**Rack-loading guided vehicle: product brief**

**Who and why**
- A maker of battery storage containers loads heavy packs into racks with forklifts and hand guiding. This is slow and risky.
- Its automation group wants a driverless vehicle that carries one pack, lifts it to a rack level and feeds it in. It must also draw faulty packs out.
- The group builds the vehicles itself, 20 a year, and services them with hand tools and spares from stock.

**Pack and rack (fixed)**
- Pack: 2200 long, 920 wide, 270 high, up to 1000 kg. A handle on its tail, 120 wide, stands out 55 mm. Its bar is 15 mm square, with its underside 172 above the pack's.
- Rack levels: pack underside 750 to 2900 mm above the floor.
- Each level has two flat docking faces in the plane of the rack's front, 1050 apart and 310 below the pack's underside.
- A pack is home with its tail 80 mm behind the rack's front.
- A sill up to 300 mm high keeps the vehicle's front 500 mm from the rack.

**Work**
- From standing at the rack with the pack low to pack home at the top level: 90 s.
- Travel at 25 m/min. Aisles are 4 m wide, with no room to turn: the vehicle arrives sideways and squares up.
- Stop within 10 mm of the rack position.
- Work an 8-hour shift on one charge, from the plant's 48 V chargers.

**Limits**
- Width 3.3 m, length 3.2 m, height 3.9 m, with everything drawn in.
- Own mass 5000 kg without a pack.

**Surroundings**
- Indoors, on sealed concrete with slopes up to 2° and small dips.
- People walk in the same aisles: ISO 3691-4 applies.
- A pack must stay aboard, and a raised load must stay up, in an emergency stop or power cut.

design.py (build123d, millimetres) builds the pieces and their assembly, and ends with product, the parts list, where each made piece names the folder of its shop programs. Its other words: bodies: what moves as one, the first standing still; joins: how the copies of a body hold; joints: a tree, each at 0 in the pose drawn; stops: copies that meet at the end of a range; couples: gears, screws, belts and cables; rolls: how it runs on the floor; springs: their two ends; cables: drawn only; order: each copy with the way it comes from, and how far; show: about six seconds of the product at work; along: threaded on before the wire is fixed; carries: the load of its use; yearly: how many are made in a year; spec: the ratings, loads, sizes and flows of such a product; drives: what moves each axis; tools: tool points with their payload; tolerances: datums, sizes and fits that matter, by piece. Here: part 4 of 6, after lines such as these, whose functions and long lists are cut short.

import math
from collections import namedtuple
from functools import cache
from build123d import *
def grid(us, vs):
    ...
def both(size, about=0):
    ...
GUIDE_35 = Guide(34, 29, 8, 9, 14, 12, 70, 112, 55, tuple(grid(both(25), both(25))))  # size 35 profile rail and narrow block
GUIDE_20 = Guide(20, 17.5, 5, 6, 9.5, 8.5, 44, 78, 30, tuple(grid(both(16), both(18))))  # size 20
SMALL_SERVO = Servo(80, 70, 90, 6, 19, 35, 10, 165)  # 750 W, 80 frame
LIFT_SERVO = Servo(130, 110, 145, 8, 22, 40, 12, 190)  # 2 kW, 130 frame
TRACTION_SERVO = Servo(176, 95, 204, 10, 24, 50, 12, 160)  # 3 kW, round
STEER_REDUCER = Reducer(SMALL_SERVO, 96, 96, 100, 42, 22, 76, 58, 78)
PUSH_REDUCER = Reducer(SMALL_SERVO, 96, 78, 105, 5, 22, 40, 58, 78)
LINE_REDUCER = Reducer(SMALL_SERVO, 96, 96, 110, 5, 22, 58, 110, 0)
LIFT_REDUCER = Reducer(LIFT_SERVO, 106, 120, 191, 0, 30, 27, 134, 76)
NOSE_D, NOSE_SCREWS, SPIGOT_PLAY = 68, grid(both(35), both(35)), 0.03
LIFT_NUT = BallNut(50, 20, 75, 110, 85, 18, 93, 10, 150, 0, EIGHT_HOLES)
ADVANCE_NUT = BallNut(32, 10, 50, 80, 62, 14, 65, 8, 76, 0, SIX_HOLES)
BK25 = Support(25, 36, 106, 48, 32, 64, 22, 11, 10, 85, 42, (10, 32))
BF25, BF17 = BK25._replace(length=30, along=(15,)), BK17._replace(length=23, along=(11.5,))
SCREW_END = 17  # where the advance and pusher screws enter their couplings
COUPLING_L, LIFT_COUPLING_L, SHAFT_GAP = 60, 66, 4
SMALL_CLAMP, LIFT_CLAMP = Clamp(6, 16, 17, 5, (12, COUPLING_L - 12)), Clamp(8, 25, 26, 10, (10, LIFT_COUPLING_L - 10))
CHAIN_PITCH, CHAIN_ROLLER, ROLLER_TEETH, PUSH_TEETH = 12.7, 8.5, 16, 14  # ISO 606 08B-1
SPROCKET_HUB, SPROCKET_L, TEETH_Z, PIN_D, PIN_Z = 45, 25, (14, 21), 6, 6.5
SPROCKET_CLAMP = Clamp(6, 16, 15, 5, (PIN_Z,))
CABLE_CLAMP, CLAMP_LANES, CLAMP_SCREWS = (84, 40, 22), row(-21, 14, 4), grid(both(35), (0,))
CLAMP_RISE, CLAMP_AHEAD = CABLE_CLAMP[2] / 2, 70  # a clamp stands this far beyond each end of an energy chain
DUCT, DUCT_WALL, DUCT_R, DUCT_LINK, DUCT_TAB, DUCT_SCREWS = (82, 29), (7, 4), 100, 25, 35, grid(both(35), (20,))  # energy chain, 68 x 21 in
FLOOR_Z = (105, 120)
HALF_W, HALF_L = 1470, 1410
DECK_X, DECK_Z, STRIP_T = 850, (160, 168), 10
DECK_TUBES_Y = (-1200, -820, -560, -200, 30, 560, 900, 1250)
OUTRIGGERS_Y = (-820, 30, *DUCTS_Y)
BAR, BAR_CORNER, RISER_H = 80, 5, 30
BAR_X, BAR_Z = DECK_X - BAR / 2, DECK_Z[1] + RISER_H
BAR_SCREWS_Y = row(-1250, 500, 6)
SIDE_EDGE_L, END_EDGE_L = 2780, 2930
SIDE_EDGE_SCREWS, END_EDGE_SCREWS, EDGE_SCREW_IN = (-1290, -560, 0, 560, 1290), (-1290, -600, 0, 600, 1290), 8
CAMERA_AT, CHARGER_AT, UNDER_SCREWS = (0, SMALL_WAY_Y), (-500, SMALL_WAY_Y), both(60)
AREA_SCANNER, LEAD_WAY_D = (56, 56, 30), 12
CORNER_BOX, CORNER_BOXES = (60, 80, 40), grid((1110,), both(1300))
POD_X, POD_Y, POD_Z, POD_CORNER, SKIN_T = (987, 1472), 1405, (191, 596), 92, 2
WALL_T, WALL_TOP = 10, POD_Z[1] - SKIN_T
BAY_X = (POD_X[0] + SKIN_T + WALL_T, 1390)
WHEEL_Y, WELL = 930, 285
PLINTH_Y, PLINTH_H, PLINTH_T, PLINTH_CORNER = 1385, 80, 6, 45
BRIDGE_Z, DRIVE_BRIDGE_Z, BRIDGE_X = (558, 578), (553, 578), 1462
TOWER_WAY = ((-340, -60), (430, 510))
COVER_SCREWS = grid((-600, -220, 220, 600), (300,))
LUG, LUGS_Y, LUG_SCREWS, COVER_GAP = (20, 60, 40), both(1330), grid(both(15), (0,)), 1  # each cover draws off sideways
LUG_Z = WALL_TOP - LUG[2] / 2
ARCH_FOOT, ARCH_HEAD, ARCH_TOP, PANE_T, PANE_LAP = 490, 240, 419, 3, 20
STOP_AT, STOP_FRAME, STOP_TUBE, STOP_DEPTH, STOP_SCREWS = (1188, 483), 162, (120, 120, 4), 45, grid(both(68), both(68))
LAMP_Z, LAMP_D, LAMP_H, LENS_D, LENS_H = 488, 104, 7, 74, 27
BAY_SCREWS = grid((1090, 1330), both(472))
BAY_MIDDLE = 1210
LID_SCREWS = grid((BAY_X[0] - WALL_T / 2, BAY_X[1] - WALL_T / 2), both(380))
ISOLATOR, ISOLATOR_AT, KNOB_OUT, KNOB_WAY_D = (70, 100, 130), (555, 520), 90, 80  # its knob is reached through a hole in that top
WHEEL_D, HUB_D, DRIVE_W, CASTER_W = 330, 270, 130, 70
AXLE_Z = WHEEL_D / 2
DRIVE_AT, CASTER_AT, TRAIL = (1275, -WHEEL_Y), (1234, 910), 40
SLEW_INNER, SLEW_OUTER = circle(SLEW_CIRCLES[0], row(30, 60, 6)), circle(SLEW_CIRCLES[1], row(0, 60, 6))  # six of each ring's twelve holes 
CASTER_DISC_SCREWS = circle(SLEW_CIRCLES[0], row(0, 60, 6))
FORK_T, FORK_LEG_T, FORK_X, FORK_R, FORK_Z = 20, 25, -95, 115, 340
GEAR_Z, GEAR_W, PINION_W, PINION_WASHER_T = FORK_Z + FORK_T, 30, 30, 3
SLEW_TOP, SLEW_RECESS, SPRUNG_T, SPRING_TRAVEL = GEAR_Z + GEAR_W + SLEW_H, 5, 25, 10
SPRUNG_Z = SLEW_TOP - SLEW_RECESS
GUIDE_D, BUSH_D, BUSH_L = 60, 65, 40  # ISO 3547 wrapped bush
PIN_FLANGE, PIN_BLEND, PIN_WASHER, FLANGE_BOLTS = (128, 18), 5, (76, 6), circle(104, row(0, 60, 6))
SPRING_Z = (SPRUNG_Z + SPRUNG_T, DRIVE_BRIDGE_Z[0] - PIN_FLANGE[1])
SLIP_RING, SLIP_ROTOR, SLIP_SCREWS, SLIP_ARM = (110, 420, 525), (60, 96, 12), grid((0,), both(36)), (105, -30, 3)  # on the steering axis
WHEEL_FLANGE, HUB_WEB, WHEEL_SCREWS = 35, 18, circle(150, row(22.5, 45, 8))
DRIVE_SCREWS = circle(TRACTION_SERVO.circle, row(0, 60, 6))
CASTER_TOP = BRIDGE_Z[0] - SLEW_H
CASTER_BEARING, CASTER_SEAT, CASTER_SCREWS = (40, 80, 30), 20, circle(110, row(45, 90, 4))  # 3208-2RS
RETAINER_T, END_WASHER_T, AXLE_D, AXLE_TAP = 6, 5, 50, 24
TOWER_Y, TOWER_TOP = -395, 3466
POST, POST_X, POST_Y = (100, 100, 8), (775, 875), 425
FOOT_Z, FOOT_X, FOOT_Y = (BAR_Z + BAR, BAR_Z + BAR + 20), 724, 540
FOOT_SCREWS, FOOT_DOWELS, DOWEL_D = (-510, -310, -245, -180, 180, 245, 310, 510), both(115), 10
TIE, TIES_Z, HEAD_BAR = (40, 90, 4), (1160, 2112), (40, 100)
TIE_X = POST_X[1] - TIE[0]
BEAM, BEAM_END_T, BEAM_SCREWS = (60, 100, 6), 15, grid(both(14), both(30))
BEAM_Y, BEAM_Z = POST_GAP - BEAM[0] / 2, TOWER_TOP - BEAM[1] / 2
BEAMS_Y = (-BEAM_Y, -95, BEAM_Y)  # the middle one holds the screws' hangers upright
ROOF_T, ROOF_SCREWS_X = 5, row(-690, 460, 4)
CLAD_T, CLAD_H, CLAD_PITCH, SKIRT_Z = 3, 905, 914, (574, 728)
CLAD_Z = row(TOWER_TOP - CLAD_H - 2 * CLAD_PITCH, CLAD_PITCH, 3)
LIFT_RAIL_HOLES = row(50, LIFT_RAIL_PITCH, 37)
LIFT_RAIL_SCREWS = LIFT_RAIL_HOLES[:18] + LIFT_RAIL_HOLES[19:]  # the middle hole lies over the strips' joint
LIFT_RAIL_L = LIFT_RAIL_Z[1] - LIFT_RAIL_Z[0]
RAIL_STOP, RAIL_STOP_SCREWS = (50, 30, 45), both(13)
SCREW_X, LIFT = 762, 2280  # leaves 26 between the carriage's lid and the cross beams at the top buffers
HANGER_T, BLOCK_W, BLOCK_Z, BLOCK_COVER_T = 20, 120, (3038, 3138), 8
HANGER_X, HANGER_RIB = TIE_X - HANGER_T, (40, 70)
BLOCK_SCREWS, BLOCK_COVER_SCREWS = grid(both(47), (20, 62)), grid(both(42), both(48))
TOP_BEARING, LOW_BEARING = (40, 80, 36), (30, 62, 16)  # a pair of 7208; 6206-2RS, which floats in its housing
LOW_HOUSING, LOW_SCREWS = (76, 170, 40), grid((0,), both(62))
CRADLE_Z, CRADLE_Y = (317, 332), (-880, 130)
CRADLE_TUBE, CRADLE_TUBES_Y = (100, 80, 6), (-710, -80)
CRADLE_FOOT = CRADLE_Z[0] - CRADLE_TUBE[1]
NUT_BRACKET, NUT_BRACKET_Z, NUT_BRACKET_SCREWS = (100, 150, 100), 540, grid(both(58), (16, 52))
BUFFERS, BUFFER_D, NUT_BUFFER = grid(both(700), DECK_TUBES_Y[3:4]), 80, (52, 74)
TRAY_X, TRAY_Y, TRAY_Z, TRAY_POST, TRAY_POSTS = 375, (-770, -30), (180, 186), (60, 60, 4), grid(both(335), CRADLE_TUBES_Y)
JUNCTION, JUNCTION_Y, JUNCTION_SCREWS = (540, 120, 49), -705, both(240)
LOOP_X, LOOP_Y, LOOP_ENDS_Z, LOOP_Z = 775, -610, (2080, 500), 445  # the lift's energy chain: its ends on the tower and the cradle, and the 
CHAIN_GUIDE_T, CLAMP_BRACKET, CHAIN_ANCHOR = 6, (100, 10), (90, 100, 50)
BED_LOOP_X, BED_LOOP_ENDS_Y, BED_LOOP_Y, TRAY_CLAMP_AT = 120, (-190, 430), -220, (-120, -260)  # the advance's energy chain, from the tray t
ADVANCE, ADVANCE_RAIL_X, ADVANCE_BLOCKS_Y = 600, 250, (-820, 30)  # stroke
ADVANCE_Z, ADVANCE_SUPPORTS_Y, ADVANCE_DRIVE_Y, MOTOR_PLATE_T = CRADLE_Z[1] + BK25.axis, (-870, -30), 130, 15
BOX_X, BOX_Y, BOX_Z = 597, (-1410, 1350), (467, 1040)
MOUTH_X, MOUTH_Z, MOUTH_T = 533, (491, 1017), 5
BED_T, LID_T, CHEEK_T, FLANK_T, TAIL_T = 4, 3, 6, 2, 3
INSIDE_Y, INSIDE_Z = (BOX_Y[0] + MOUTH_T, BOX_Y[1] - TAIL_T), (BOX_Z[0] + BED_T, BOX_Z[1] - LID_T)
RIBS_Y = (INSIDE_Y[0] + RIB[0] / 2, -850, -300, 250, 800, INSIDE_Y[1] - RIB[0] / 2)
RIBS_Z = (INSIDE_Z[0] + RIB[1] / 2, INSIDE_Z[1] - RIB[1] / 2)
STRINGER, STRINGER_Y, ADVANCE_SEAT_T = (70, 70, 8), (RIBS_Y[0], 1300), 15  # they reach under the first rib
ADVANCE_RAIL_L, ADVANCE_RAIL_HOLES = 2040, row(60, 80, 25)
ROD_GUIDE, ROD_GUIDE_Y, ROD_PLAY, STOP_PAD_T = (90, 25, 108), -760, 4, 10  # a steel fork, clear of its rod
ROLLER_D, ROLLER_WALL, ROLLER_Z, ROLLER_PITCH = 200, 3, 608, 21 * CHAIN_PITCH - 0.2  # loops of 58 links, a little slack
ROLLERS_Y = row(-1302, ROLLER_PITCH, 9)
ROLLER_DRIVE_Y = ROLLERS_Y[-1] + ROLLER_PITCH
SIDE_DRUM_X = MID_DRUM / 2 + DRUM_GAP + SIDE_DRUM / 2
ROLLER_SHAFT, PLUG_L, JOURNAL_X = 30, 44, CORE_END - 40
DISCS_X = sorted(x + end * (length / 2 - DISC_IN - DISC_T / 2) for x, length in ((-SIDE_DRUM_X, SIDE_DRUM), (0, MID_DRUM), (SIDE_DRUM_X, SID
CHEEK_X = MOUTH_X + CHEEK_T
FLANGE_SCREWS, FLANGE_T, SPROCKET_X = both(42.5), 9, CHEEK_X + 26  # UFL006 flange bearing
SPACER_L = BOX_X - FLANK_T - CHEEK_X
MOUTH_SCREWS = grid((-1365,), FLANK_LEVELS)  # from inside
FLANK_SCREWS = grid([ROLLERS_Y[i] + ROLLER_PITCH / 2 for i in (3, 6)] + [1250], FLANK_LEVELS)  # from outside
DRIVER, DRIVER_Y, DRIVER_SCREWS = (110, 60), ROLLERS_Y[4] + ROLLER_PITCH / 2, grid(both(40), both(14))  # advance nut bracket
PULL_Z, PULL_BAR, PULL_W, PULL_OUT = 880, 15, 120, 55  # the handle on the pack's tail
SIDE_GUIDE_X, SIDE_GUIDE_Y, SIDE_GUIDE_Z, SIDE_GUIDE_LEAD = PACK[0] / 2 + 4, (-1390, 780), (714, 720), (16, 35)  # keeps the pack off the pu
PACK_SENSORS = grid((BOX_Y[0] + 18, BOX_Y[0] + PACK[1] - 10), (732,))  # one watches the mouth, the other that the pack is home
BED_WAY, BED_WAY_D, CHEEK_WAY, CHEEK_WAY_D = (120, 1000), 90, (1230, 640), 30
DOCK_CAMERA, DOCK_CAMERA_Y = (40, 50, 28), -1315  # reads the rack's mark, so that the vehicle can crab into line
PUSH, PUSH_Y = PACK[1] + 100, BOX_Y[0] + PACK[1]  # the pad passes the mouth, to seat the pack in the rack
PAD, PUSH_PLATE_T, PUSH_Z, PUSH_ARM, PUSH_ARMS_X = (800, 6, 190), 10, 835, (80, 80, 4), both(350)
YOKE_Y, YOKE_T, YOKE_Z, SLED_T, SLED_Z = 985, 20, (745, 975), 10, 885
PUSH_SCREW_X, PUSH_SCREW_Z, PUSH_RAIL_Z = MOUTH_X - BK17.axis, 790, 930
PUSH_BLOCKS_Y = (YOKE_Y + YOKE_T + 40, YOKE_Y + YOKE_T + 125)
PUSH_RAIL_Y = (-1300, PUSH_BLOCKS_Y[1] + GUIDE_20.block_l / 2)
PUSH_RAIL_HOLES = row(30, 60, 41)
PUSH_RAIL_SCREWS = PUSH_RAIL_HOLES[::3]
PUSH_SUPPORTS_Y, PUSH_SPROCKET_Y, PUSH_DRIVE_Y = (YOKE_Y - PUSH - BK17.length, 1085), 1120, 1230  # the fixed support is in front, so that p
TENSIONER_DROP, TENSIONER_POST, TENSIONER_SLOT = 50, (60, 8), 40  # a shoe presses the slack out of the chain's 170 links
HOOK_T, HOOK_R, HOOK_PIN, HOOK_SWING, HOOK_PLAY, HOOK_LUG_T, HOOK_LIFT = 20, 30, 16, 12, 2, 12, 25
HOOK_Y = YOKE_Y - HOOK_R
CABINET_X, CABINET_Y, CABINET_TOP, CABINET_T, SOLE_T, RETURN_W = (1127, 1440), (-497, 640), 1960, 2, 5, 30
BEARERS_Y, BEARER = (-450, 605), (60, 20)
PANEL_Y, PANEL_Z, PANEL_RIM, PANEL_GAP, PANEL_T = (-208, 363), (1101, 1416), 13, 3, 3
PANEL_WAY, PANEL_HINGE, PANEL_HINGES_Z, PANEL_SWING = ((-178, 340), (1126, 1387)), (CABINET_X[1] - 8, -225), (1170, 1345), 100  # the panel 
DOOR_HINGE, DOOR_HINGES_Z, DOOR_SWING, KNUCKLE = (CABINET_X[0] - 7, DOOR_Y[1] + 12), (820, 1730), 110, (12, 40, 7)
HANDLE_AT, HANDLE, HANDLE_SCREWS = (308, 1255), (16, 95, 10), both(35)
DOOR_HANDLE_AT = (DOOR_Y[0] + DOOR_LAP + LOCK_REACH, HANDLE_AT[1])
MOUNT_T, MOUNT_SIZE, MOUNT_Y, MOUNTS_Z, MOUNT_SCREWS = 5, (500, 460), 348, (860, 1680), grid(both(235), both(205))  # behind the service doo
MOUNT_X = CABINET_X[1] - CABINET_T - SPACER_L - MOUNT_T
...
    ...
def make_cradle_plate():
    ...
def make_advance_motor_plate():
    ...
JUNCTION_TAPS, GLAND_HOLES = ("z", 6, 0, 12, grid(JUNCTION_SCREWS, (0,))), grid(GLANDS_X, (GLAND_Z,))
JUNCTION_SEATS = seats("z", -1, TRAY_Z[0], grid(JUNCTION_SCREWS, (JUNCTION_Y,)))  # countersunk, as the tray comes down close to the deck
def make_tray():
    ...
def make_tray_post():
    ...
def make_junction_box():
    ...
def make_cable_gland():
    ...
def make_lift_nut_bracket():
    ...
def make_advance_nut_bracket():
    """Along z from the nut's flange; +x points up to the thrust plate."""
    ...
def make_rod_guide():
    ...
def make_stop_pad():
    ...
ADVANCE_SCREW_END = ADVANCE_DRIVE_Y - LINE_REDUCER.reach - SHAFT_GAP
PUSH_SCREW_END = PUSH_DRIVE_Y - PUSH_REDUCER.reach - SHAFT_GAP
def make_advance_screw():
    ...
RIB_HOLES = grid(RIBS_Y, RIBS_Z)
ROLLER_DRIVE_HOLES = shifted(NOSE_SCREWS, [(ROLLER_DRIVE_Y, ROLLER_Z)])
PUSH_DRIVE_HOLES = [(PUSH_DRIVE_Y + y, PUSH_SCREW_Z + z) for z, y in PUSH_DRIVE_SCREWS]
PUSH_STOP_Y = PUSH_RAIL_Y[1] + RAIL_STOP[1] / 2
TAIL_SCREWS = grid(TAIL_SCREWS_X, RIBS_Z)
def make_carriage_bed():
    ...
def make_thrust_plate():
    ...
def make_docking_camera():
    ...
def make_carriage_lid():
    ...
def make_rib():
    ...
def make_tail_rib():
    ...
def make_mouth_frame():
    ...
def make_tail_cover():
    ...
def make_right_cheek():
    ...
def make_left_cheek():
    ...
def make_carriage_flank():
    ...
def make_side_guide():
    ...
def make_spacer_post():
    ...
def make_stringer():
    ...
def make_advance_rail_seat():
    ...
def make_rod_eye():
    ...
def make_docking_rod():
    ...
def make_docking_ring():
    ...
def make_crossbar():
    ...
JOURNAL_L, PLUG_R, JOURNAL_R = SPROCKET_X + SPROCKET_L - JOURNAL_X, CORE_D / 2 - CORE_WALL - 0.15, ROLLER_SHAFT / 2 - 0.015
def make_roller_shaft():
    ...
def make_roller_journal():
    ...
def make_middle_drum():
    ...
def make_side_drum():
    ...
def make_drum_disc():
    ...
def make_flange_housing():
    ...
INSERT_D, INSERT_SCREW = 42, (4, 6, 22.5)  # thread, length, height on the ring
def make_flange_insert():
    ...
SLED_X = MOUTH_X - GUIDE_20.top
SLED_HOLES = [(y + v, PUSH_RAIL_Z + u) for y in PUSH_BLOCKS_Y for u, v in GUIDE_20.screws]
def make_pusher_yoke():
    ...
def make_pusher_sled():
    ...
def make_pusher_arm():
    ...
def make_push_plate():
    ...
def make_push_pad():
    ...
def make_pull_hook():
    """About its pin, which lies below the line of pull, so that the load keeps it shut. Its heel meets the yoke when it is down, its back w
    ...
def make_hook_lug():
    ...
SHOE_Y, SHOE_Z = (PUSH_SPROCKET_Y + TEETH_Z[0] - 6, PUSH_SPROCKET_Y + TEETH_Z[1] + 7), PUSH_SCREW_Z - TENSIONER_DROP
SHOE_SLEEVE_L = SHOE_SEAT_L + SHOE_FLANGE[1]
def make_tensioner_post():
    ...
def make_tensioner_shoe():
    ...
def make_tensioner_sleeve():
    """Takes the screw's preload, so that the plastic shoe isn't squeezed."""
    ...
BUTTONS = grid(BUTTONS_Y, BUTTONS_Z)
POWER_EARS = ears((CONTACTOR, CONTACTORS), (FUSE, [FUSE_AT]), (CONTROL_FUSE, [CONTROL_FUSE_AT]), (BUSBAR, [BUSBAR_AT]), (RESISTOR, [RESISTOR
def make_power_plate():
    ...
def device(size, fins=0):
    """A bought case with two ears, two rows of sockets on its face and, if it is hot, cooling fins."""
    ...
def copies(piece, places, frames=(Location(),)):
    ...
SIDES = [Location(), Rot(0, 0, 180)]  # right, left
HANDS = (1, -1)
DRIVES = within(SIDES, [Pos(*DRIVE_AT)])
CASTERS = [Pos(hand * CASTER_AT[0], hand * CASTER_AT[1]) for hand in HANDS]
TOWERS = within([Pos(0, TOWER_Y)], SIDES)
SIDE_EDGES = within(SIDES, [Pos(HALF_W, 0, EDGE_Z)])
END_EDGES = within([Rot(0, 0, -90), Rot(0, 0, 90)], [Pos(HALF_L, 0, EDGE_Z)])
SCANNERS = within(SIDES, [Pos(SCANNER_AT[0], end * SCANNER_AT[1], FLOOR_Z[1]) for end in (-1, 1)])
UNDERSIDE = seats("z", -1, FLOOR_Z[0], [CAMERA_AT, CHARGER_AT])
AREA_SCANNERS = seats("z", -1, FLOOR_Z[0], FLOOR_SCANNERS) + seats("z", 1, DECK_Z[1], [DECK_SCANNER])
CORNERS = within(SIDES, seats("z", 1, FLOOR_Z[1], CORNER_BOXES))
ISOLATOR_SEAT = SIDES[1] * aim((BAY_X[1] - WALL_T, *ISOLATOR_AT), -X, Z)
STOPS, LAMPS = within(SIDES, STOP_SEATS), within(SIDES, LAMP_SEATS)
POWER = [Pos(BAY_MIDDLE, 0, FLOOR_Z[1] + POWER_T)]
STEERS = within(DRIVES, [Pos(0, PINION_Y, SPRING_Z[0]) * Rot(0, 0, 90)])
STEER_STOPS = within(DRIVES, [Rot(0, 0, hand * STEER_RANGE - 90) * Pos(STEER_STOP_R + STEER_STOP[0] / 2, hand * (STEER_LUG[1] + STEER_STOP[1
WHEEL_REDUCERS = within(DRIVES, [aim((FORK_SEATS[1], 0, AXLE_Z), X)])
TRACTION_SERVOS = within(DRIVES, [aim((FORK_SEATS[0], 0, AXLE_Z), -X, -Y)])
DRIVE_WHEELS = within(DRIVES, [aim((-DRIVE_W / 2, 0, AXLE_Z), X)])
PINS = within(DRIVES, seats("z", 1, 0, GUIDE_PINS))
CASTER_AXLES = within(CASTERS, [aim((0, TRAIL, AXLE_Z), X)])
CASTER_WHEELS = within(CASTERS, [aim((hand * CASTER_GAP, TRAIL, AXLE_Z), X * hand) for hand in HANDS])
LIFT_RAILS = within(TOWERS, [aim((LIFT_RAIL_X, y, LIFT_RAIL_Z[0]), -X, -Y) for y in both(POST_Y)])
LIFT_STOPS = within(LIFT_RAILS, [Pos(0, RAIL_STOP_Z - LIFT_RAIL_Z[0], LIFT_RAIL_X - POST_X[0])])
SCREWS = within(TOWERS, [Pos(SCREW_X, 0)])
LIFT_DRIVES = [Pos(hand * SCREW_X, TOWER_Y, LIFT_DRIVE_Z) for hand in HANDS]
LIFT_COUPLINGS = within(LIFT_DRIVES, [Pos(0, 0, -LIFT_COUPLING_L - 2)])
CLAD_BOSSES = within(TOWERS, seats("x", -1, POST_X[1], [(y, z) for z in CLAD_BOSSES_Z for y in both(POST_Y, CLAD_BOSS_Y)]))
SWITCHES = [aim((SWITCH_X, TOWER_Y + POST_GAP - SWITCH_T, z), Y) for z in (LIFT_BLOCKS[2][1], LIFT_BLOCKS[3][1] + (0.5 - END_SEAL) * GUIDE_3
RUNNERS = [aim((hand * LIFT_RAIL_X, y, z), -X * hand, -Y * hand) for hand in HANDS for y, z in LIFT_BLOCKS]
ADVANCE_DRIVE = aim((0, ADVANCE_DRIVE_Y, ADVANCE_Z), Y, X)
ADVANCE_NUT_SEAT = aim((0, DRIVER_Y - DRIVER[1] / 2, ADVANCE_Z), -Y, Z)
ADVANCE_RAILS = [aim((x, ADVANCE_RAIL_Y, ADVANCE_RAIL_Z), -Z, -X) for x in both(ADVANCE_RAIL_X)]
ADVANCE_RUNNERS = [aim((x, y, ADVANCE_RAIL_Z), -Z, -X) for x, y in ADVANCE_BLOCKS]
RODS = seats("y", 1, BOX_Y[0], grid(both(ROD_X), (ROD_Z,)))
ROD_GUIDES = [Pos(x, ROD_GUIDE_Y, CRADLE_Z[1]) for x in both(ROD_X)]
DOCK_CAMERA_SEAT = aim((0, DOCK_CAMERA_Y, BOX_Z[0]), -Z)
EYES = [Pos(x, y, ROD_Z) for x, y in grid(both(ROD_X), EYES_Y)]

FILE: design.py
ROLLERS = [Pos(0, y, ROLLER_Z) for y in ROLLERS_Y]
FLANGES = [aim((hand * CHEEK_X, y, ROLLER_Z), X * hand) for hand in HANDS for y in ROLLERS_Y]
INSERTS = [aim((hand * CHEEK_X, y, ROLLER_Z), X * hand, Y * hand) for hand in HANDS for y in ROLLERS_Y]
SPROCKETS = within(FLANGES[:len(ROLLERS_Y)] + FLANGES[len(ROLLERS_Y) + 1:], [Pos(0, 0, SPROCKET_X - CHEEK_X)])
ROLLER_CHAINS = [aim(((-1) ** i * SPROCKET_X, y, ROLLER_Z), X * (-1) ** i) for i, y in enumerate(ROLLERS_Y)]
ROLLER_DRIVE = aim((MOUTH_X, ROLLER_DRIVE_Y, ROLLER_Z), -X, Z)
DRIVE_SPROCKET = aim((SPROCKET_X, ROLLER_DRIVE_Y, ROLLER_Z), X, Z)
PUSH_RAILS = [aim((hand * MOUTH_X, PUSH_RAIL_Y[0], PUSH_RAIL_Z), -X * hand, Z * hand) for hand in HANDS]
PUSH_RUNNERS = within(PUSH_RAILS, [Pos(0, y - PUSH_RAIL_Y[0]) for y in PUSH_BLOCKS_Y])
PUSH_STOPS = within(PUSH_RAILS, [Pos(0, PUSH_STOP_Y - PUSH_RAIL_Y[0])])
PUSH_NUT_SEATS = [aim((hand * PUSH_SCREW_X, YOKE_Y + YOKE_T, PUSH_SCREW_Z), Y) for hand in HANDS]
PUSH_SPROCKETS = [aim((hand * PUSH_SCREW_X, PUSH_SPROCKET_Y, PUSH_SCREW_Z), Y) for hand in HANDS]
PUSH_DRIVE = aim((PUSH_SCREW_X, PUSH_DRIVE_Y, PUSH_SCREW_Z), Y, -Z)
ADVANCE_FLOATING, ADVANCE_FIXED = (aim((0, y, ADVANCE_Z), Y, -X) for y in ADVANCE_SUPPORTS_Y)
PUSH_FIXED, PUSH_FLOATING = ([aim((hand * PUSH_SCREW_X, y, PUSH_SCREW_Z), Y, -Z * hand) for hand in HANDS] for y in PUSH_SUPPORTS_Y)
HOOK = Pos(0, HOOK_Y, PULL_Z)
SMALL_COUPLINGS = [aim((x, y + (SHAFT_GAP - COUPLING_L) / 2, z), Y, slit) for x, y, z, slit in ((0, ADVANCE_SCREW_END, ADVANCE_Z, X), (PUSH_SCREW_X, PUSH_SCREW_END, PUSH_SCREW_Z, Z))]
PIN_SEAT = [aim((0, -SPROCKET_HUB / 2, PIN_Z), Y)]
BULKHEADS = within(SIDES, [Pos(0, y + side) for y in both(WHEEL_Y) for side in both(WELL + WALL_T / 2)])
CHAIN_ENDS = [aim((LOOP_X, LOOP_Y + way * LOOP_SPAN / 2, z), -Y * way, X * way) for way, z in zip((1, -1), LOOP_ENDS_Z)] + [
    aim((BED_LOOP_X, y, z), Z * way, X * way) for way, y, z in zip((1, -1), BED_LOOP_ENDS_Y, (TRAY_Z[1], BOX_Z[0] - CHAIN_ANCHOR[2]))]  # on the tower, the cradle's side, the tray and the bed
CLAMPS = [Pos(*TRAY_CLAMP_AT, TRAY_Z[1]) if i == 2 else end * Pos(0, CLAMP_AHEAD) for i, end in enumerate(CHAIN_ENDS)]

STEER_SERVOS = within(STEERS, [servo_seat(STEER_REDUCER)])
LIFT_SERVOS = within(LIFT_DRIVES, [servo_seat(LIFT_REDUCER)])
ADVANCE_SERVO, ROLLER_SERVO, PUSH_SERVO = ADVANCE_DRIVE * servo_seat(LINE_REDUCER), ROLLER_DRIVE * servo_seat(LINE_REDUCER), PUSH_DRIVE * servo_seat(PUSH_REDUCER)
SMALL_SERVOS = [*STEER_SERVOS, ADVANCE_SERVO, ROLLER_SERVO, PUSH_SERVO]
HUB_SCREWS = [seat for servo, places in ((SMALL_SERVO, SMALL_SERVOS), (TRACTION_SERVO, TRACTION_SERVOS), (LIFT_SERVO, LIFT_SERVOS)) for seat in within(places, clamp_seats(input_clamp(servo)))]

MOUNTS = [aim((MOUNT_X, MOUNT_Y, z), -X, -Y) for z in MOUNTS_Z]
CONTROLS = seats("x", 1, CABINET_X[1] + PANEL_T, BUTTONS)  # the left column from the top, then the right
PANEL_HINGES, DOOR_HINGES = ([Pos(*at, z) for z in levels] for at, levels in ((PANEL_HINGE, PANEL_HINGES_Z), (DOOR_HINGE, DOOR_HINGES_Z)))
LOCKS = [aim((CABINET_X[1], *HANDLE_AT), X, Y), aim((CABINET_X[0], *DOOR_HANDLE_AT), -X, -Y)]


def on_face(height, points=MIDDLE):
    return seats("z", 1, height, points)


def under(height, points=MIDDLE):
    return seats("z", -1, height, points)


def from_outside(x, points):
    """Screws from both sides of the vehicle, the right ones first."""
    return [seat for hand in HANDS for seat in seats("x", hand, hand * x, points)]

def from_inside(x, points):
    return [seat for hand in HANDS for seat in seats("x", -hand, hand * x, points)]


if __name__ == "__main__":
    assembly = Compound(children=[
        Location() * make_deck_floor(),  # Deck floor-1
        *copies(make_pod_floor(), SIDES),  # Pod floor
        *copies(make_deck_tube(), [Pos(0, y, WAY_Z) for y in DECK_TUBES_Y]),  # Deck tube
        *copies(make_deck_strip(), [Pos(DECK_X - STRIP_T, 0)], SIDES),  # Deck strip
        *copies(make_deck_fascia(), [Pos(0, STRIP_T / 2 - HALF_L, WAY_Z)], SIDES),  # Deck fascia
        Location() * make_deck_plate(),  # Deck plate-1
        *copies(make_riser(), [Pos(hand * BAR_X, 0, DECK_Z[1]) for hand in HANDS]),  # Riser
        *copies(make_outrigger(), [Pos(x, y, WAY_Z) for x in (DECK_X, WALL_T - BAY_X[0]) for y in OUTRIGGERS_Y]),  # Outrigger
        *copies(make_pod_inner_wall(), [Pos(BAY_X[0] - WALL_T, 0)], SIDES),  # Pod inner wall
        *copies(make_bulkhead(), BULKHEADS),  # Bulkhead
        *copies(make_bulkhead_grommet(), [across_y(-WALL_T / 2).location], BULKHEADS),  # Bulkhead grommet
        *copies(make_pod_outer_wall(), [Pos(BAY_X[1] - WALL_T, 0)], SIDES),  # Pod outer wall
        *copies(make_plinth(), [Pos(0, 0, FLOOR_Z[1] + PLINTH_H / 2) * Rot(turn, 0, 0) for turn in (0, 180)], SIDES),  # Plinth
        *copies(make_drive_bridge(), DRIVES),  # Drive bridge
        *copies(make_caster_bridge(), [Pos(*CASTER_AT)], SIDES),  # Caster bridge
        *copies(make_cabinet_bearer(), [Pos(0, y, WALL_TOP) for y in BEARERS_Y]),  # Cabinet bearer
        *copies(make_deck_bar(), [Pos(hand * BAR_X, 0, BAR_Z) for hand in HANDS]),  # Deck bar
        *copies(sunk_screw(12, 100), on_face(BAR_Z + BAR, grid((BAR_X, -BAR_X), BAR_SCREWS_Y))),  # Deck bar screw
        *copies(make_buffer(), on_face(DECK_Z[1], BUFFERS)),  # Buffer
        *copies(make_side_edge_carrier(), SIDE_EDGES),  # Side edge carrier
        *copies(make_end_edge_carrier(), END_EDGES),  # End edge carrier
        *copies(cap_screw(5, 10), within(SIDE_EDGES, under(CARRIER_STEP - 4, grid((-EDGE_SCREW_IN,), SIDE_EDGE_SCREWS))) + under(FLOOR_Z[0] - 4, END_EDGE_HOLES)),  # Edge screw
        *copies(safety_edge(SIDE_EDGE_L), SIDE_EDGES),  # Side safety edge
        *copies(safety_edge(END_EDGE_L), END_EDGES),  # End safety edge
        *copies(make_scanner(), SCANNERS),  # Laser scanner
        *copies(cap_screw(5, 25), under(FLOOR_Z[0] - FLOOR_Z[1], SCANNER_TAPS[4]), SCANNERS),  # Scanner screw
        *copies(make_area_scanner(), AREA_SCANNERS),  # Area scanner
        *copies(device(CORNER_BOX), CORNERS),  # Corner box
        ISOLATOR_SEAT * make_isolator(),  # Battery isolator-1
        *copies(cap_screw(5, 10), [seat for size, places in ((AREA_SCANNER, AREA_SCANNERS), (CORNER_BOX, CORNERS), (ISOLATOR, [ISOLATOR_SEAT])) for seat in within(places, on_face(EAR_T, ear_screws(size)))]),  # Device screw
        UNDERSIDE[0] * make_code_camera(),  # Code camera-1
        UNDERSIDE[1] * make_charge_contacts(),  # Charge contacts-1
        *copies(cap_screw(6, 12), on_face(EAR_T, grid((0,), UNDER_SCREWS)), UNDERSIDE),  # Underside screw
        Pos(-BAY_MIDDLE, 0, FLOOR_Z[1]) * make_battery(),  # Battery-1
        Pos(BAY_MIDDLE, 0, FLOOR_Z[1]) * make_power_plate(),  # Power plate-1
        *copies(cap_screw(10, 20), on_face(FLOOR_Z[1] + POWER_T, BAY_SCREWS), SIDES),  # Bay screw
        *copies(device(CONTACTOR), on_face(0, CONTACTORS), POWER),  # Contactor
        *copies(device(FUSE), on_face(0, [FUSE_AT]), POWER),  # Main fuse
        *copies(device(CONTROL_FUSE), on_face(0, [CONTROL_FUSE_AT]), POWER),  # Control fuse
        *copies(device(BUSBAR), on_face(0, [BUSBAR_AT]), POWER),  # Distribution block
        *copies(device(RESISTOR, 3), on_face(0, [RESISTOR_AT]), POWER),  # Braking resistor
        *copies(cap_screw(5, 8), on_face(EAR_T, POWER_EARS), POWER),  # Power gear screw

        *copies(make_pod_skin(), SIDES),  # Pod skin
        Pos(0, 0, WALL_TOP) * make_right_pod_top(),  # Right pod top-1
        SIDES[1] * Pos(0, 0, WALL_TOP) * make_left_pod_top(),  # Left pod top-1
        Pos(POD_X[0], 0) * make_right_pod_lining(),  # Right pod lining-1
        SIDES[1] * Pos(POD_X[0], 0) * make_left_pod_lining(),  # Left pod lining-1
        *copies(button_screw(6, 12), seats("x", -1, POD_X[0], COVER_SCREWS), SIDES),  # Cover screw
        Pos(0, 0, WALL_TOP) * make_cabinet_deck(),  # Cabinet deck-1
        SIDES[1] * Pos(0, 0, WALL_TOP) * make_battery_lid(),  # Battery lid-1
        *copies(button_screw(5, 10), on_face(POD_Z[1], LID_SCREWS), SIDES[1:]),  # Battery lid screw
        *copies(make_cover_lug(), [Pos(BAY_X[0], y, LUG_Z) for y in LUGS_Y], SIDES),  # Cover lug
        *copies(button_screw(6, 25), seats("x", -1, POD_X[0], LUG_HOLES), SIDES),  # Lug screw
        aim((BAY_X[0], 0, 0), X) * ring_grommet(TOWER_WAY, WALL_T + SKIN_T),  # Tower grommet-1
        *copies(make_wheel_window(), [Pos(POD_X[1] - SKIN_T - PANE_T, y) for y in both(WHEEL_Y)], SIDES),  # Wheel window
        *copies(make_stop_frame(), STOPS),  # Stop frame
        *copies(make_stop_well(), STOPS),  # Stop well
        *copies(make_stop_back(), on_face(-STOP_DEPTH), STOPS),  # Stop back
        *copies(button_screw(6, 10), on_face(SKIN_T, STOP_SCREWS), STOPS),  # Stop frame screw
        *copies(clinch_nut(6), under(-SKIN_T, STOP_SCREWS), STOPS),  # Stop frame nut
        *copies(make_stop_button(), on_face(-STOP_DEPTH), STOPS),  # Emergency stop button
        *copies(make_contact_block(), on_face(-STOP_DEPTH - SKIN_T), STOPS),  # Stop contact block
        *copies(make_lamp_base(), LAMPS),  # Lamp base
        *copies(make_lamp_lens(), on_face(LAMP_H), LAMPS),  # Lamp lens
        *copies(make_contact_block(), on_face(-SKIN_T), LAMPS),  # Lamp socket

        *copies(make_fork_plate(), on_face(FORK_Z), DRIVES),  # Fork plate
        *copies(make_fork_leg(), [aim((FORK_X, 0, AXLE_Z), X)], DRIVES),  # Fork leg
        *copies(make_steering_gear(), on_face(GEAR_Z), DRIVES),  # Steering gear
        *copies(cap_screw(8, 65), under(FORK_Z, SLEW_INNER), DRIVES),  # Fork screw, thread lock
        *copies(make_slewing_inner_ring(), within(DRIVES, on_face(GEAR_Z + GEAR_W)) + within(CASTERS, [Pos(0, 0, CASTER_TOP) * Rot(0, 0, 30)])),  # Slewing bearing inner ring
        *copies(make_slewing_outer_ring(), within(DRIVES, on_face(GEAR_Z + GEAR_W)) + within(CASTERS, on_face(CASTER_TOP))),  # Slewing bearing outer ring
        *copies(cap_screw(8, 35), within(DRIVES, on_face(SPRUNG_Z + SPRUNG_T, SLEW_OUTER)) + within(CASTERS, on_face(BRIDGE_Z[1], SLEW_OUTER))),  # Slewing bearing screw, thread lock
        *copies(make_sprung_plate(), on_face(SPRUNG_Z), DRIVES),  # Sprung plate
        *copies(make_steering_stop(), STEER_STOPS),  # Steering stop
        *copies(make_stop_sleeve(), PINS[:2]),  # Stop sleeve
        *copies(make_guide_sleeve(), PINS[2:]),  # Guide sleeve
        *copies(cap_screw(10, 35), under(SLEEVE_FLANGE_Z[0], FLANGE_BOLTS), PINS),  # Sleeve screw, thread lock
        *copies(sleeve(GUIDE_D, BUSH_D + 0.045, BUSH_L), [Pos(0, 0, z) for z in BUSHES_Z], PINS),  # Guide bush
        *copies(make_guide_pin(), PINS),  # Guide pin
        *copies(make_suspension_spring(), on_face(SPRING_Z[0]), PINS),  # Suspension spring
        *copies(make_guide_pin_washer(), under(PIN_FOOT), PINS),  # Guide pin washer
        *copies(cap_screw(12, 25), under(PIN_FOOT - PIN_WASHER[1]), PINS),  # Guide pin screw, thread lock
        *copies(cap_screw(12, 40), on_face(DRIVE_BRIDGE_Z[1], FLANGE_BOLTS), PINS),  # Guide pin bolt, thread lock
        *copies(make_slip_ring(), DRIVES),  # Slip ring
        *copies(make_slip_ring_rotor(), DRIVES),  # Slip ring rotor
        *copies(cap_screw(6, 30), under(FORK_Z, SLIP_SCREWS), DRIVES),  # Slip ring screw
        *copies(cap_screw(6, 16), on_face(SPRING_Z[0] + SLIP_ARM[2], [SLIP_ARM_AT]), DRIVES),  # Torque arm screw
        *copies(reducer_case(STEER_REDUCER, NOSE_TAPS), STEERS),  # Steering reducer
        *copies(make_steering_output(), STEERS),  # Steering reducer output
        *copies(reducer_input(SMALL_SERVO, input_length(STEER_REDUCER)), STEER_SERVOS),  # Steering reducer input
        *copies(cap_screw(8, 40), under(-SPRUNG_T, NOSE_SCREWS), STEERS),  # Steering reducer screw
        *copies(make_steering_pinion(), on_face(-STEER_REDUCER.reach), STEERS),  # Steering pinion
        *copies(make_pinion_washer(), under(-STEER_REDUCER.reach), STEERS),  # Pinion washer
        *copies(cap_screw(8, 20), under(-STEER_REDUCER.reach - PINION_WASHER_T), STEERS),  # Pinion screw, thread lock
        *copies(make_small_servo(), SMALL_SERVOS),  # Servo motor
        *copies(servo_rotor(SMALL_SERVO), SMALL_SERVOS),  # Servo rotor
        *copies(cap_screw(6, 20), on_face(SMALL_SERVO.flange, servo_screws(SMALL_SERVO)), SMALL_SERVOS),  # Servo screw
        *copies(cap_screw(5, 12), HUB_SCREWS),  # Clamping hub screw
        *copies(make_wheel_reducer(), WHEEL_REDUCERS),  # Wheel reducer
        *copies(make_wheel_output(), WHEEL_REDUCERS),  # Wheel reducer output
        *copies(reducer_input(TRACTION_SERVO, WHEEL_INPUT_L), TRACTION_SERVOS),  # Wheel reducer input
        *copies(make_traction_servo(), TRACTION_SERVOS),  # Traction motor
        *copies(servo_rotor(TRACTION_SERVO), TRACTION_SERVOS),  # Traction rotor
        *copies(cap_screw(10, 55), on_face(TRACTION_SERVO.flange, DRIVE_SCREWS), TRACTION_SERVOS),  # Traction motor screw, thread lock
        *copies(make_drive_hub(), DRIVE_WHEELS),  # Drive hub
        *copies(tyre(DRIVE_W), DRIVE_WHEELS),  # Drive tyre
        *copies(cap_screw(12, 35), on_face(WEB_Z + HUB_WEB, WHEEL_SCREWS), DRIVE_WHEELS),  # Wheel screw, thread lock

        *copies(make_caster_disc(), on_face(CASTER_TOP), CASTERS),  # Caster disc
        *copies(cap_screw(8, 35), under(CASTER_TOP - FORK_T, CASTER_DISC_SCREWS), CASTERS),  # Caster screw, thread lock
        *copies(make_caster_leg(), CASTER_AXLES),  # Caster leg
        *copies(make_caster_axle(), CASTER_AXLES),  # Caster axle
        *copies(make_caster_hub(), CASTER_WHEELS),  # Caster hub
        *copies(tyre(CASTER_W), CASTER_WHEELS),  # Caster tyre
        *copies(inner_ring(CASTER_BEARING), on_face(CASTER_SEAT), CASTER_WHEELS),  # Caster bearing inner ring
        *copies(outer_ring(CASTER_BEARING), on_face(CASTER_SEAT), CASTER_WHEELS),  # Caster bearing outer ring
        *copies(make_bearing_retainer(), on_face(CASTER_FACE), CASTER_WHEELS),  # Bearing retainer
        *copies(cap_screw(8, 20), on_face(CASTER_FACE + RETAINER_T, CASTER_SCREWS), CASTER_WHEELS),  # Retainer screw, thread lock
        *copies(make_end_washer(), on_face(CASTER_FACE), CASTER_WHEELS),  # End washer
        *copies(cap_screw(12, 25), on_face(CASTER_FACE + END_WASHER_T), CASTER_WHEELS),  # Axle screw, thread lock

        *copies(make_tower_foot(), TOWERS),  # Tower foot
        *copies(cap_screw(16, 45), on_face(FOOT_Z[1], grid((BAR_X,), FOOT_SCREWS)), TOWERS),  # Tower screw
        *copies(sleeve(0, DOWEL_D, 40), on_face(FOOT_Z[1] - 40, grid((BAR_X,), FOOT_DOWELS)), TOWERS),  # Tower dowel
        *copies(make_post(), [Pos(POST_MID, y) for y in both(POST_Y)], TOWERS),  # Post
        *copies(make_lift_rail_seat(), [Location(), Pos(0, LIFT_RAIL_L) * Rot(0, 0, 180)], LIFT_RAILS),  # Lift rail seat
        *copies(make_tower_tie(), [Pos(TIE_X + TIE[0] / 2, 0, z) for z in TIES_Z], TOWERS),  # Tower tie
        *copies(make_tower_head(), [Pos(hand * (TIE_X + HEAD_BAR[0] / 2), TOWER_Y, BEAM_Z) * Rot(0, turn, 0) for hand, turn in zip(HANDS, (0, 180))]),  # Tower head
        *copies(make_screw_hanger(), [Pos(HANGER_X, 0)], TOWERS),  # Screw hanger
        *copies(make_hanger_rib(), [Pos(TIE_X, 0)], TOWERS),  # Hanger rib
        CHAIN_ENDS[0] * make_chain_guide(),  # Chain guide-1
        CHAIN_ENDS[1] * make_clamp_bracket(),  # Clamp bracket-1
        CHAIN_ENDS[3] * make_chain_anchor(),  # Chain anchor-1
        *copies(make_chain_end(), CHAIN_ENDS[:2]),  # Lift energy chain
        *copies(make_chain_end(), CHAIN_ENDS[2:]),  # Advance energy chain
        *copies(button_screw(6, 10), on_face(DUCT_WALL[1], DUCT_SCREWS), CHAIN_ENDS),  # Energy chain screw
        *copies(cable_clamp((11, 11, 11, 11)), CLAMPS[:2]),  # Lift cable clamp
        *copies(cable_clamp((11, 11, 6, 6)), CLAMPS[2:]),  # Carriage cable clamp
        *copies(cap_screw(6, 30), on_face(CABLE_CLAMP[2], CLAMP_SCREWS), CLAMPS),  # Cable clamp screw
        *copies(make_switch_bracket(), SWITCHES),  # Switch bracket
        *copies(make_sensor(), under(0), SWITCHES),  # Lift limit switch
        *copies(profile_rail(GUIDE_35, LIFT_RAIL_L, LIFT_RAIL_HOLES), LIFT_RAILS),  # Lift rail
        *copies(cap_screw(8, 30), on_face(GUIDE_35.high - GUIDE_35.sink, grid((0,), LIFT_RAIL_SCREWS)), LIFT_RAILS),  # Lift rail screw
        *copies(make_rail_stop(), LIFT_STOPS + PUSH_STOPS),  # Rail stop
        *copies(cap_screw(8, 60), on_face(RAIL_STOP[2], grid(RAIL_STOP_SCREWS, (0,))), LIFT_STOPS + PUSH_STOPS),  # Rail stop screw
        *copies(hex_nut(8), under(-CHEEK_T, grid(RAIL_STOP_SCREWS, (0,))), PUSH_STOPS),  # Rail stop nut
        *copies(make_foot_bearing_housing(), on_face(FOOT_Z[1]), SCREWS),  # Foot bearing housing
        *copies(cap_screw(12, 55), on_face(FOOT_Z[1] + LOW_HOUSING[2], LOW_SCREWS), SCREWS),  # Foot bearing screw
        *copies(inner_ring(LOW_BEARING), on_face(LOW_BEARING_Z), SCREWS),  # Foot bearing inner ring
        *copies(outer_ring(LOW_BEARING), on_face(LOW_BEARING_Z), SCREWS),  # Foot bearing outer ring
        *copies(make_lift_screw(), [Pos(hand * SCREW_X, TOWER_Y) for hand in HANDS]),  # Lift ball screw
        *copies(ball_nut(LIFT_NUT), on_face(LIFT_NUT_Z), SCREWS),  # Lift ball nut
        *copies(cap_screw(10, 35), on_face(LIFT_NUT_Z + LIFT_NUT.thick, nut_screws(LIFT_NUT)), SCREWS),  # Lift nut screw
        *copies(sleeve(*NUT_BUFFER, NUT_BUFFER_H), on_face(LIFT_NUT_Z + LIFT_NUT.thick), SCREWS),  # Nut buffer
        *copies(make_bearing_block(), on_face(BLOCK_Z[0]), SCREWS),  # Bearing block
        *copies(inner_ring(TOP_BEARING), on_face(TOP_BEARING_Z), SCREWS),  # Top bearing inner ring
        *copies(outer_ring(TOP_BEARING), on_face(TOP_BEARING_Z), SCREWS),  # Top bearing outer ring
        *copies(make_bearing_cover(), on_face(BLOCK_Z[1]), SCREWS),  # Bearing cover
        *copies(cap_screw(6, 20), on_face(BLOCK_Z[1] + BLOCK_COVER_T, BLOCK_COVER_SCREWS), SCREWS),  # Bearing cover screw
        *copies(make_locknut(), on_face(BLOCK_Z[1]), SCREWS),  # Locknut
        *copies(coupling(80, LIFT_COUPLING_L, LIFT_REDUCER.shaft, LIFT_REDUCER.shaft, LIFT_CLAMP, keyed=True), LIFT_COUPLINGS),  # Lift coupling
        *copies(cap_screw(LIFT_CLAMP.m, LIFT_CLAMP.length), clamp_seats(LIFT_CLAMP), LIFT_COUPLINGS),  # Lift coupling screw
        *copies(cap_screw(12, 40), seats("x", 1, TIE_X, BLOCK_HOLES), TOWERS),  # Bearing block screw
        *copies(cap_screw(10, 35), seats("x", 1, TIE_X, LIFT_DRIVE_HOLES), TOWERS),  # Lift reducer screw
        *copies(reducer_case(LIFT_REDUCER, LIFT_TAPS), LIFT_DRIVES),  # Lift reducer
        *copies(make_lift_output(), LIFT_DRIVES),  # Lift reducer output
        *copies(reducer_input(LIFT_SERVO, input_length(LIFT_REDUCER)), LIFT_SERVOS),  # Lift reducer input
        *copies(make_lift_servo(), LIFT_SERVOS),  # Lift motor
        *copies(servo_rotor(LIFT_SERVO), LIFT_SERVOS),  # Lift rotor
        *copies(cap_screw(8, 25), on_face(LIFT_SERVO.flange, servo_screws(LIFT_SERVO)), LIFT_SERVOS),  # Lift motor screw
        *copies(make_cross_beam(), [Pos(0, TOWER_Y + y, BEAM_Z) for y in BEAMS_Y]),  # Cross beam
        *copies(make_beam_end(), from_outside(TIE_X - BEAM_END_T, [(TOWER_Y + y, BEAM_Z) for y in BEAMS_Y])),  # Beam end
        *copies(sunk_screw(10, 55), from_outside(POST_X[1], shifted(BEAM_HOLES, [(TOWER_Y, BEAM_Z)]))),  # Beam screw
        Pos(0, TOWER_Y, TOWER_TOP) * make_roof(),  # Roof-1
        *copies(button_screw(5, 10), on_face(TOWER_TOP + ROOF_T, shifted(ROOF_SCREWS, [(0, TOWER_Y)]))),  # Roof screw
        *copies(make_cladding_skirt(), [Pos(POST_X[1], 0, SKIRT_Z[0])], TOWERS),  # Cladding skirt
        *copies(make_cladding_panel(), [Pos(POST_X[1], 0, z) for z in CLAD_Z], TOWERS),  # Cladding panel
        *copies(make_cladding_boss(), CLAD_BOSSES),  # Cladding boss
        *copies(sunk_screw(6, 90), on_face(POST[0]), CLAD_BOSSES),  # Cladding screw

        Pos(INNER_X, 0) * make_cradle_side(),  # Cradle side-1
        Pos(-INNER_X, 0) * make_left_cradle_side(),  # Left cradle side-1
        *copies(make_cradle_tube(), [Pos(0, y, CRADLE_FOOT + CRADLE_TUBE[1] / 2) for y in CRADLE_TUBES_Y]),  # Cradle tube
        Location() * make_cradle_plate(),  # Cradle plate-1
        ADVANCE_DRIVE * Rot(0, 0, 180) * make_advance_motor_plate(),  # Advance motor plate-1
        *copies(make_tray_post(), on_face(TRAY_Z[1], TRAY_POSTS)),  # Tray post
        Location() * make_tray(),  # Tray-1
        Pos(0, JUNCTION_Y, TRAY_Z[1]) * make_junction_box(),  # Junction box-1
        *copies(make_cable_gland(), seats("y", 1, JUNCTION[1] / 2, GLAND_HOLES), [Pos(0, JUNCTION_Y, TRAY_Z[1])]),  # Cable gland
        *copies(sunk_screw(6, 16), JUNCTION_SEATS),  # Junction box screw
        *copies(guide_block(GUIDE_35), RUNNERS + ADVANCE_RUNNERS),  # Guide block
        *copies(cap_screw(8, 30), from_inside(INNER_X, LIFT_BLOCK_HOLES)),  # Lift block screw
        *copies(make_lift_nut_bracket(), on_face(NUT_BRACKET_Z), SCREWS),  # Lift nut bracket
        *copies(cap_screw(12, 40), from_inside(INNER_X, NUT_BRACKET_HOLES)),  # Nut bracket screw
        *copies(cap_screw(8, 25), under(CRADLE_Z[0], shifted(GUIDE_35.screws, ADVANCE_BLOCKS))),  # Advance block screw
        *copies(make_rod_guide(), ROD_GUIDES),  # Rod guide
        *copies(make_stop_pad(), [Pos(0, -STOP_PAD_T), Pos(0, ROD_GUIDE[1])], ROD_GUIDES),  # Stop pad
        ADVANCE_DRIVE * reducer_case(LINE_REDUCER, NOSE_TAPS),  # Advance reducer-1

        ADVANCE_DRIVE * reducer_output(LINE_REDUCER),  # Advance reducer output-1
        ADVANCE_SERVO * reducer_input(SMALL_SERVO, input_length(LINE_REDUCER)),  # Advance reducer input-1
        *copies(cap_screw(8, 30), under(-MOTOR_PLATE_T, NOSE_SCREWS), [ADVANCE_DRIVE]),  # Advance reducer screw
        *copies(coupling(50, COUPLING_L, SCREW_END, LINE_REDUCER.shaft, SMALL_CLAMP), SMALL_COUPLINGS),  # Coupling
        *copies(cap_screw(SMALL_CLAMP.m, SMALL_CLAMP.length), clamp_seats(SMALL_CLAMP), SMALL_COUPLINGS),  # Coupling screw
        Pos(0, 0, ADVANCE_Z) * make_advance_screw(),  # Advance ball screw-1
        ADVANCE_NUT_SEAT * ball_nut(ADVANCE_NUT),  # Advance ball nut-1
        ADVANCE_NUT_SEAT * make_advance_nut_bracket(),  # Advance nut bracket-1
        *copies(cap_screw(8, 30), on_face(ADVANCE_NUT.thick, nut_screws(ADVANCE_NUT)), [ADVANCE_NUT_SEAT]),  # Advance nut screw
        *copies(cap_screw(10, 45), on_face(INSIDE_Z[0], shifted(DRIVER_SCREWS, [(0, DRIVER_Y)]))),  # Advance bracket screw
        ADVANCE_FLOATING * screw_support(BF25),  # Floating support-1
        ADVANCE_FLOATING * support_ring(BF25),  # Floating support inner ring-1
        ADVANCE_FIXED * screw_support(BK25),  # Fixed support-1
        ADVANCE_FIXED * support_ring(BK25),  # Fixed support inner ring-1
        *copies(cap_screw(10, 70), within([ADVANCE_FLOATING], support_seats(BF25)) + within([ADVANCE_FIXED], support_seats(BK25))),  # Advance support screw

        Pos(0, 0, BOX_Z[0]) * make_carriage_bed(),  # Carriage bed-1
        Pos(0, 0, INSIDE_Z[1]) * make_carriage_lid(),  # Carriage lid-1
        *copies(make_rib(), [Pos(0, y, z) for z in RIBS_Z for y in RIBS_Y[:-1]]),  # Rib
        *copies(make_tail_rib(), [Pos(0, RIBS_Y[-1], z) for z in RIBS_Z]),  # Tail rib
        Pos(0, BOX_Y[0]) * make_mouth_frame(),  # Mouth frame-1
        *copies(make_stringer(), [Pos(x, 0, BOX_Z[0] - STRINGER[1] / 2) for x in both(ADVANCE_RAIL_X)]),  # Stringer
        *copies(make_advance_rail_seat(), ADVANCE_RAILS),  # Advance rail seat
        Pos(0, DRIVER_Y, BOX_Z[0]) * make_thrust_plate(),  # Thrust plate-1
        DOCK_CAMERA_SEAT * make_docking_camera(),  # Docking camera-1
        *copies(cap_screw(5, 8), on_face(EAR_T, ear_screws(DOCK_CAMERA)), [DOCK_CAMERA_SEAT]),  # Camera screw
        *copies(profile_rail(GUIDE_35, ADVANCE_RAIL_L, ADVANCE_RAIL_HOLES), ADVANCE_RAILS),  # Advance rail
        *copies(cap_screw(8, 40), on_face(GUIDE_35.high - GUIDE_35.sink, grid((0,), ADVANCE_RAIL_HOLES)), ADVANCE_RAILS),  # Advance rail screw
        *copies(make_rod_eye(), EYES),  # Rod eye
        *copies(make_docking_rod(), RODS),  # Docking rod
        *copies(make_docking_ring(), RODS),  # Docking ring
        Pos(0, BOX_Y[0] + 2) * make_crossbar(),  # Crossbar-1
        Pos(MOUTH_X, 0) * make_right_cheek(),  # Right cheek-1
        Pos(-CHEEK_X, 0) * make_left_cheek(),  # Left cheek-1
        *copies(cap_screw(10, 25), from_outside(CHEEK_X, RIB_HOLES)),  # Rib screw
        *copies(make_carriage_flank(), [Pos(BOX_X - FLANK_T, 0), Pos(-BOX_X, 0)]),  # Carriage flank
        *copies(make_side_guide(), [Pos(0, 0, sum(SIDE_GUIDE_Z) / 2) * Rot(0, turn, 0) for turn in (0, 180)]),  # Side guide
        Pos(*BED_WAY, INSIDE_Z[0]) * ring_grommet(BED_WAY_D, BED_T),  # Bed grommet-1
        aim((CHEEK_X, *CHEEK_WAY), X) * ring_grommet(CHEEK_WAY_D, CHEEK_T),  # Cheek grommet-1
        *copies(make_spacer_post(), from_inside(BOX_X - FLANK_T, MOUTH_SCREWS) + from_outside(CHEEK_X, FLANK_SCREWS) + within(MOUNTS, on_face(-MOUNT_T - SPACER_L, MOUNT_SCREWS))),  # Spacer post
        *copies(button_screw(6, 16), from_inside(MOUTH_X, MOUTH_SCREWS)),  # Mouth screw
        *copies(button_screw(6, 12), from_outside(BOX_X, FLANK_SCREWS)),  # Flank screw
        Pos(0, INSIDE_Y[1]) * make_tail_cover(),  # Tail cover-1
        *copies(button_screw(6, 12), seats("y", 1, BOX_Y[1], TAIL_SCREWS)),  # Tail screw
        *copies(make_roller_shaft(), ROLLERS),  # Roller shaft
        *copies(make_roller_journal(), on_face(JOURNAL_X - CHEEK_X), FLANGES),  # Roller journal
        *copies(make_middle_drum(), ROLLERS),  # Middle drum
        *copies(make_side_drum(), [Pos(x, 0) for x in both(SIDE_DRUM_X)], ROLLERS),  # Side drum
        *copies(make_drum_disc(), [Pos(x, 0) for x in DISCS_X], ROLLERS),  # Drum disc
        *copies(make_flange_housing(), FLANGES),  # Flange bearing
        *copies(make_flange_insert(), INSERTS),  # Flange bearing inner ring
        *copies(set_screw(*INSERT_SCREW[:2]), seats("y", 1, JOURNAL_R + INSERT_SCREW[1], [(0, INSERT_SCREW[2])]), INSERTS),  # Bearing set screw
        *copies(cap_screw(10, 25), on_face(FLANGE_T, grid((0,), FLANGE_SCREWS)), FLANGES),  # Flange bearing screw
        *copies(make_weld_nut(), under(-CHEEK_T, grid((0,), FLANGE_SCREWS)), FLANGES),  # Weld nut
        *copies(sprocket(ROLLER_SHAFT), SPROCKETS),  # Roller sprocket
        DRIVE_SPROCKET * sprocket(LINE_REDUCER.shaft, keyed=True),  # Drive sprocket-1
        *copies(set_screw(6, 10), seats("y", 1, LINE_REDUCER.shaft / 2 + 10, [(0, PIN_Z)]), [DRIVE_SPROCKET]),  # Sprocket set screw
        *copies(make_pusher_sprocket(), PUSH_SPROCKETS),  # Pusher sprocket
        *copies(cap_screw(SPROCKET_CLAMP.m, SPROCKET_CLAMP.length), clamp_seats(SPROCKET_CLAMP), PUSH_SPROCKETS),  # Sprocket clamp screw
        *copies(sleeve(3.6, PIN_D, SPROCKET_HUB), PIN_SEAT, SPROCKETS),  # Spring pin
        *copies(chain_loop(ROLLER_TEETH, ROLLER_PITCH), ROLLER_CHAINS),  # Roller chain
        PUSH_SPROCKETS[1] * chain_loop(PUSH_TEETH, 2 * PUSH_SCREW_X, TENSIONER_DROP),  # Pusher chain-1
        Pos(0, SHOE_Y[0] - TENSIONER_POST[1]) * make_tensioner_post(),  # Tensioner post-1
        aim((0, SHOE_Y[0], SHOE_Z), Y) * make_tensioner_shoe(),  # Tensioner shoe-1
        aim((0, SHOE_Y[0], SHOE_Z), Y) * make_tensioner_sleeve(),  # Tensioner sleeve-1
        aim((0, SHOE_Y[0] + SHOE_SLEEVE_L, SHOE_Z), Y) * cap_screw(8, 40),  # Tensioner screw-1
        aim((0, SHOE_Y[0] - TENSIONER_POST[1], SHOE_Z), -Y) * hex_nut(8),  # Tensioner nut-1
        ROLLER_DRIVE * reducer_case(LINE_REDUCER, NOSE_TAPS),  # Roller reducer-1
        ROLLER_DRIVE * make_roller_output(),  # Roller reducer output-1
        ROLLER_SERVO * reducer_input(SMALL_SERVO, input_length(LINE_REDUCER)),  # Roller reducer input-1
        *copies(cap_screw(8, 20), seats("x", 1, CHEEK_X, ROLLER_DRIVE_HOLES + PUSH_DRIVE_HOLES)),  # Carriage reducer screw
        *copies(make_sensor(), seats("x", 1, CHEEK_X, PACK_SENSORS)),  # Pack sensor
        *copies(profile_rail(GUIDE_20, PUSH_RAIL_Y[1] - PUSH_RAIL_Y[0], PUSH_RAIL_HOLES), PUSH_RAILS),  # Pusher rail
        *copies(cap_screw(5, 16), on_face(GUIDE_20.high - GUIDE_20.sink, grid((0,), PUSH_RAIL_SCREWS)), PUSH_RAILS),  # Pusher rail screw
        *copies(guide_block(GUIDE_20), PUSH_RUNNERS),  # Pusher guide block
        *copies(cap_screw(5, 16), from_inside(SLED_X - SLED_T, SLED_HOLES)),  # Pusher block screw
        Pos(0, YOKE_Y) * make_pusher_yoke(),  # Pusher yoke-1
        *copies(make_pusher_sled(), [Pos(SLED_X - SLED_T, 0), Pos(-SLED_X, 0)]),  # Pusher sled
        *copies(make_pusher_arm(), [Pos(x, YOKE_Y, PUSH_Z) for x in PUSH_ARMS_X]),  # Pusher arm
        Pos(0, PUSH_Y + PAD[1], PUSH_Z) * make_push_plate(),  # Push plate-1
        Pos(0, PUSH_Y, PUSH_Z) * make_push_pad(),  # Push pad-1
        *copies(make_hook_lug(), [Pos(x, 0) for x in both((HOOK_T + HOOK_PLAY + HOOK_LUG_T) / 2)], [HOOK]),  # Hook lug
        HOOK * make_pull_hook(),  # Pull hook-1
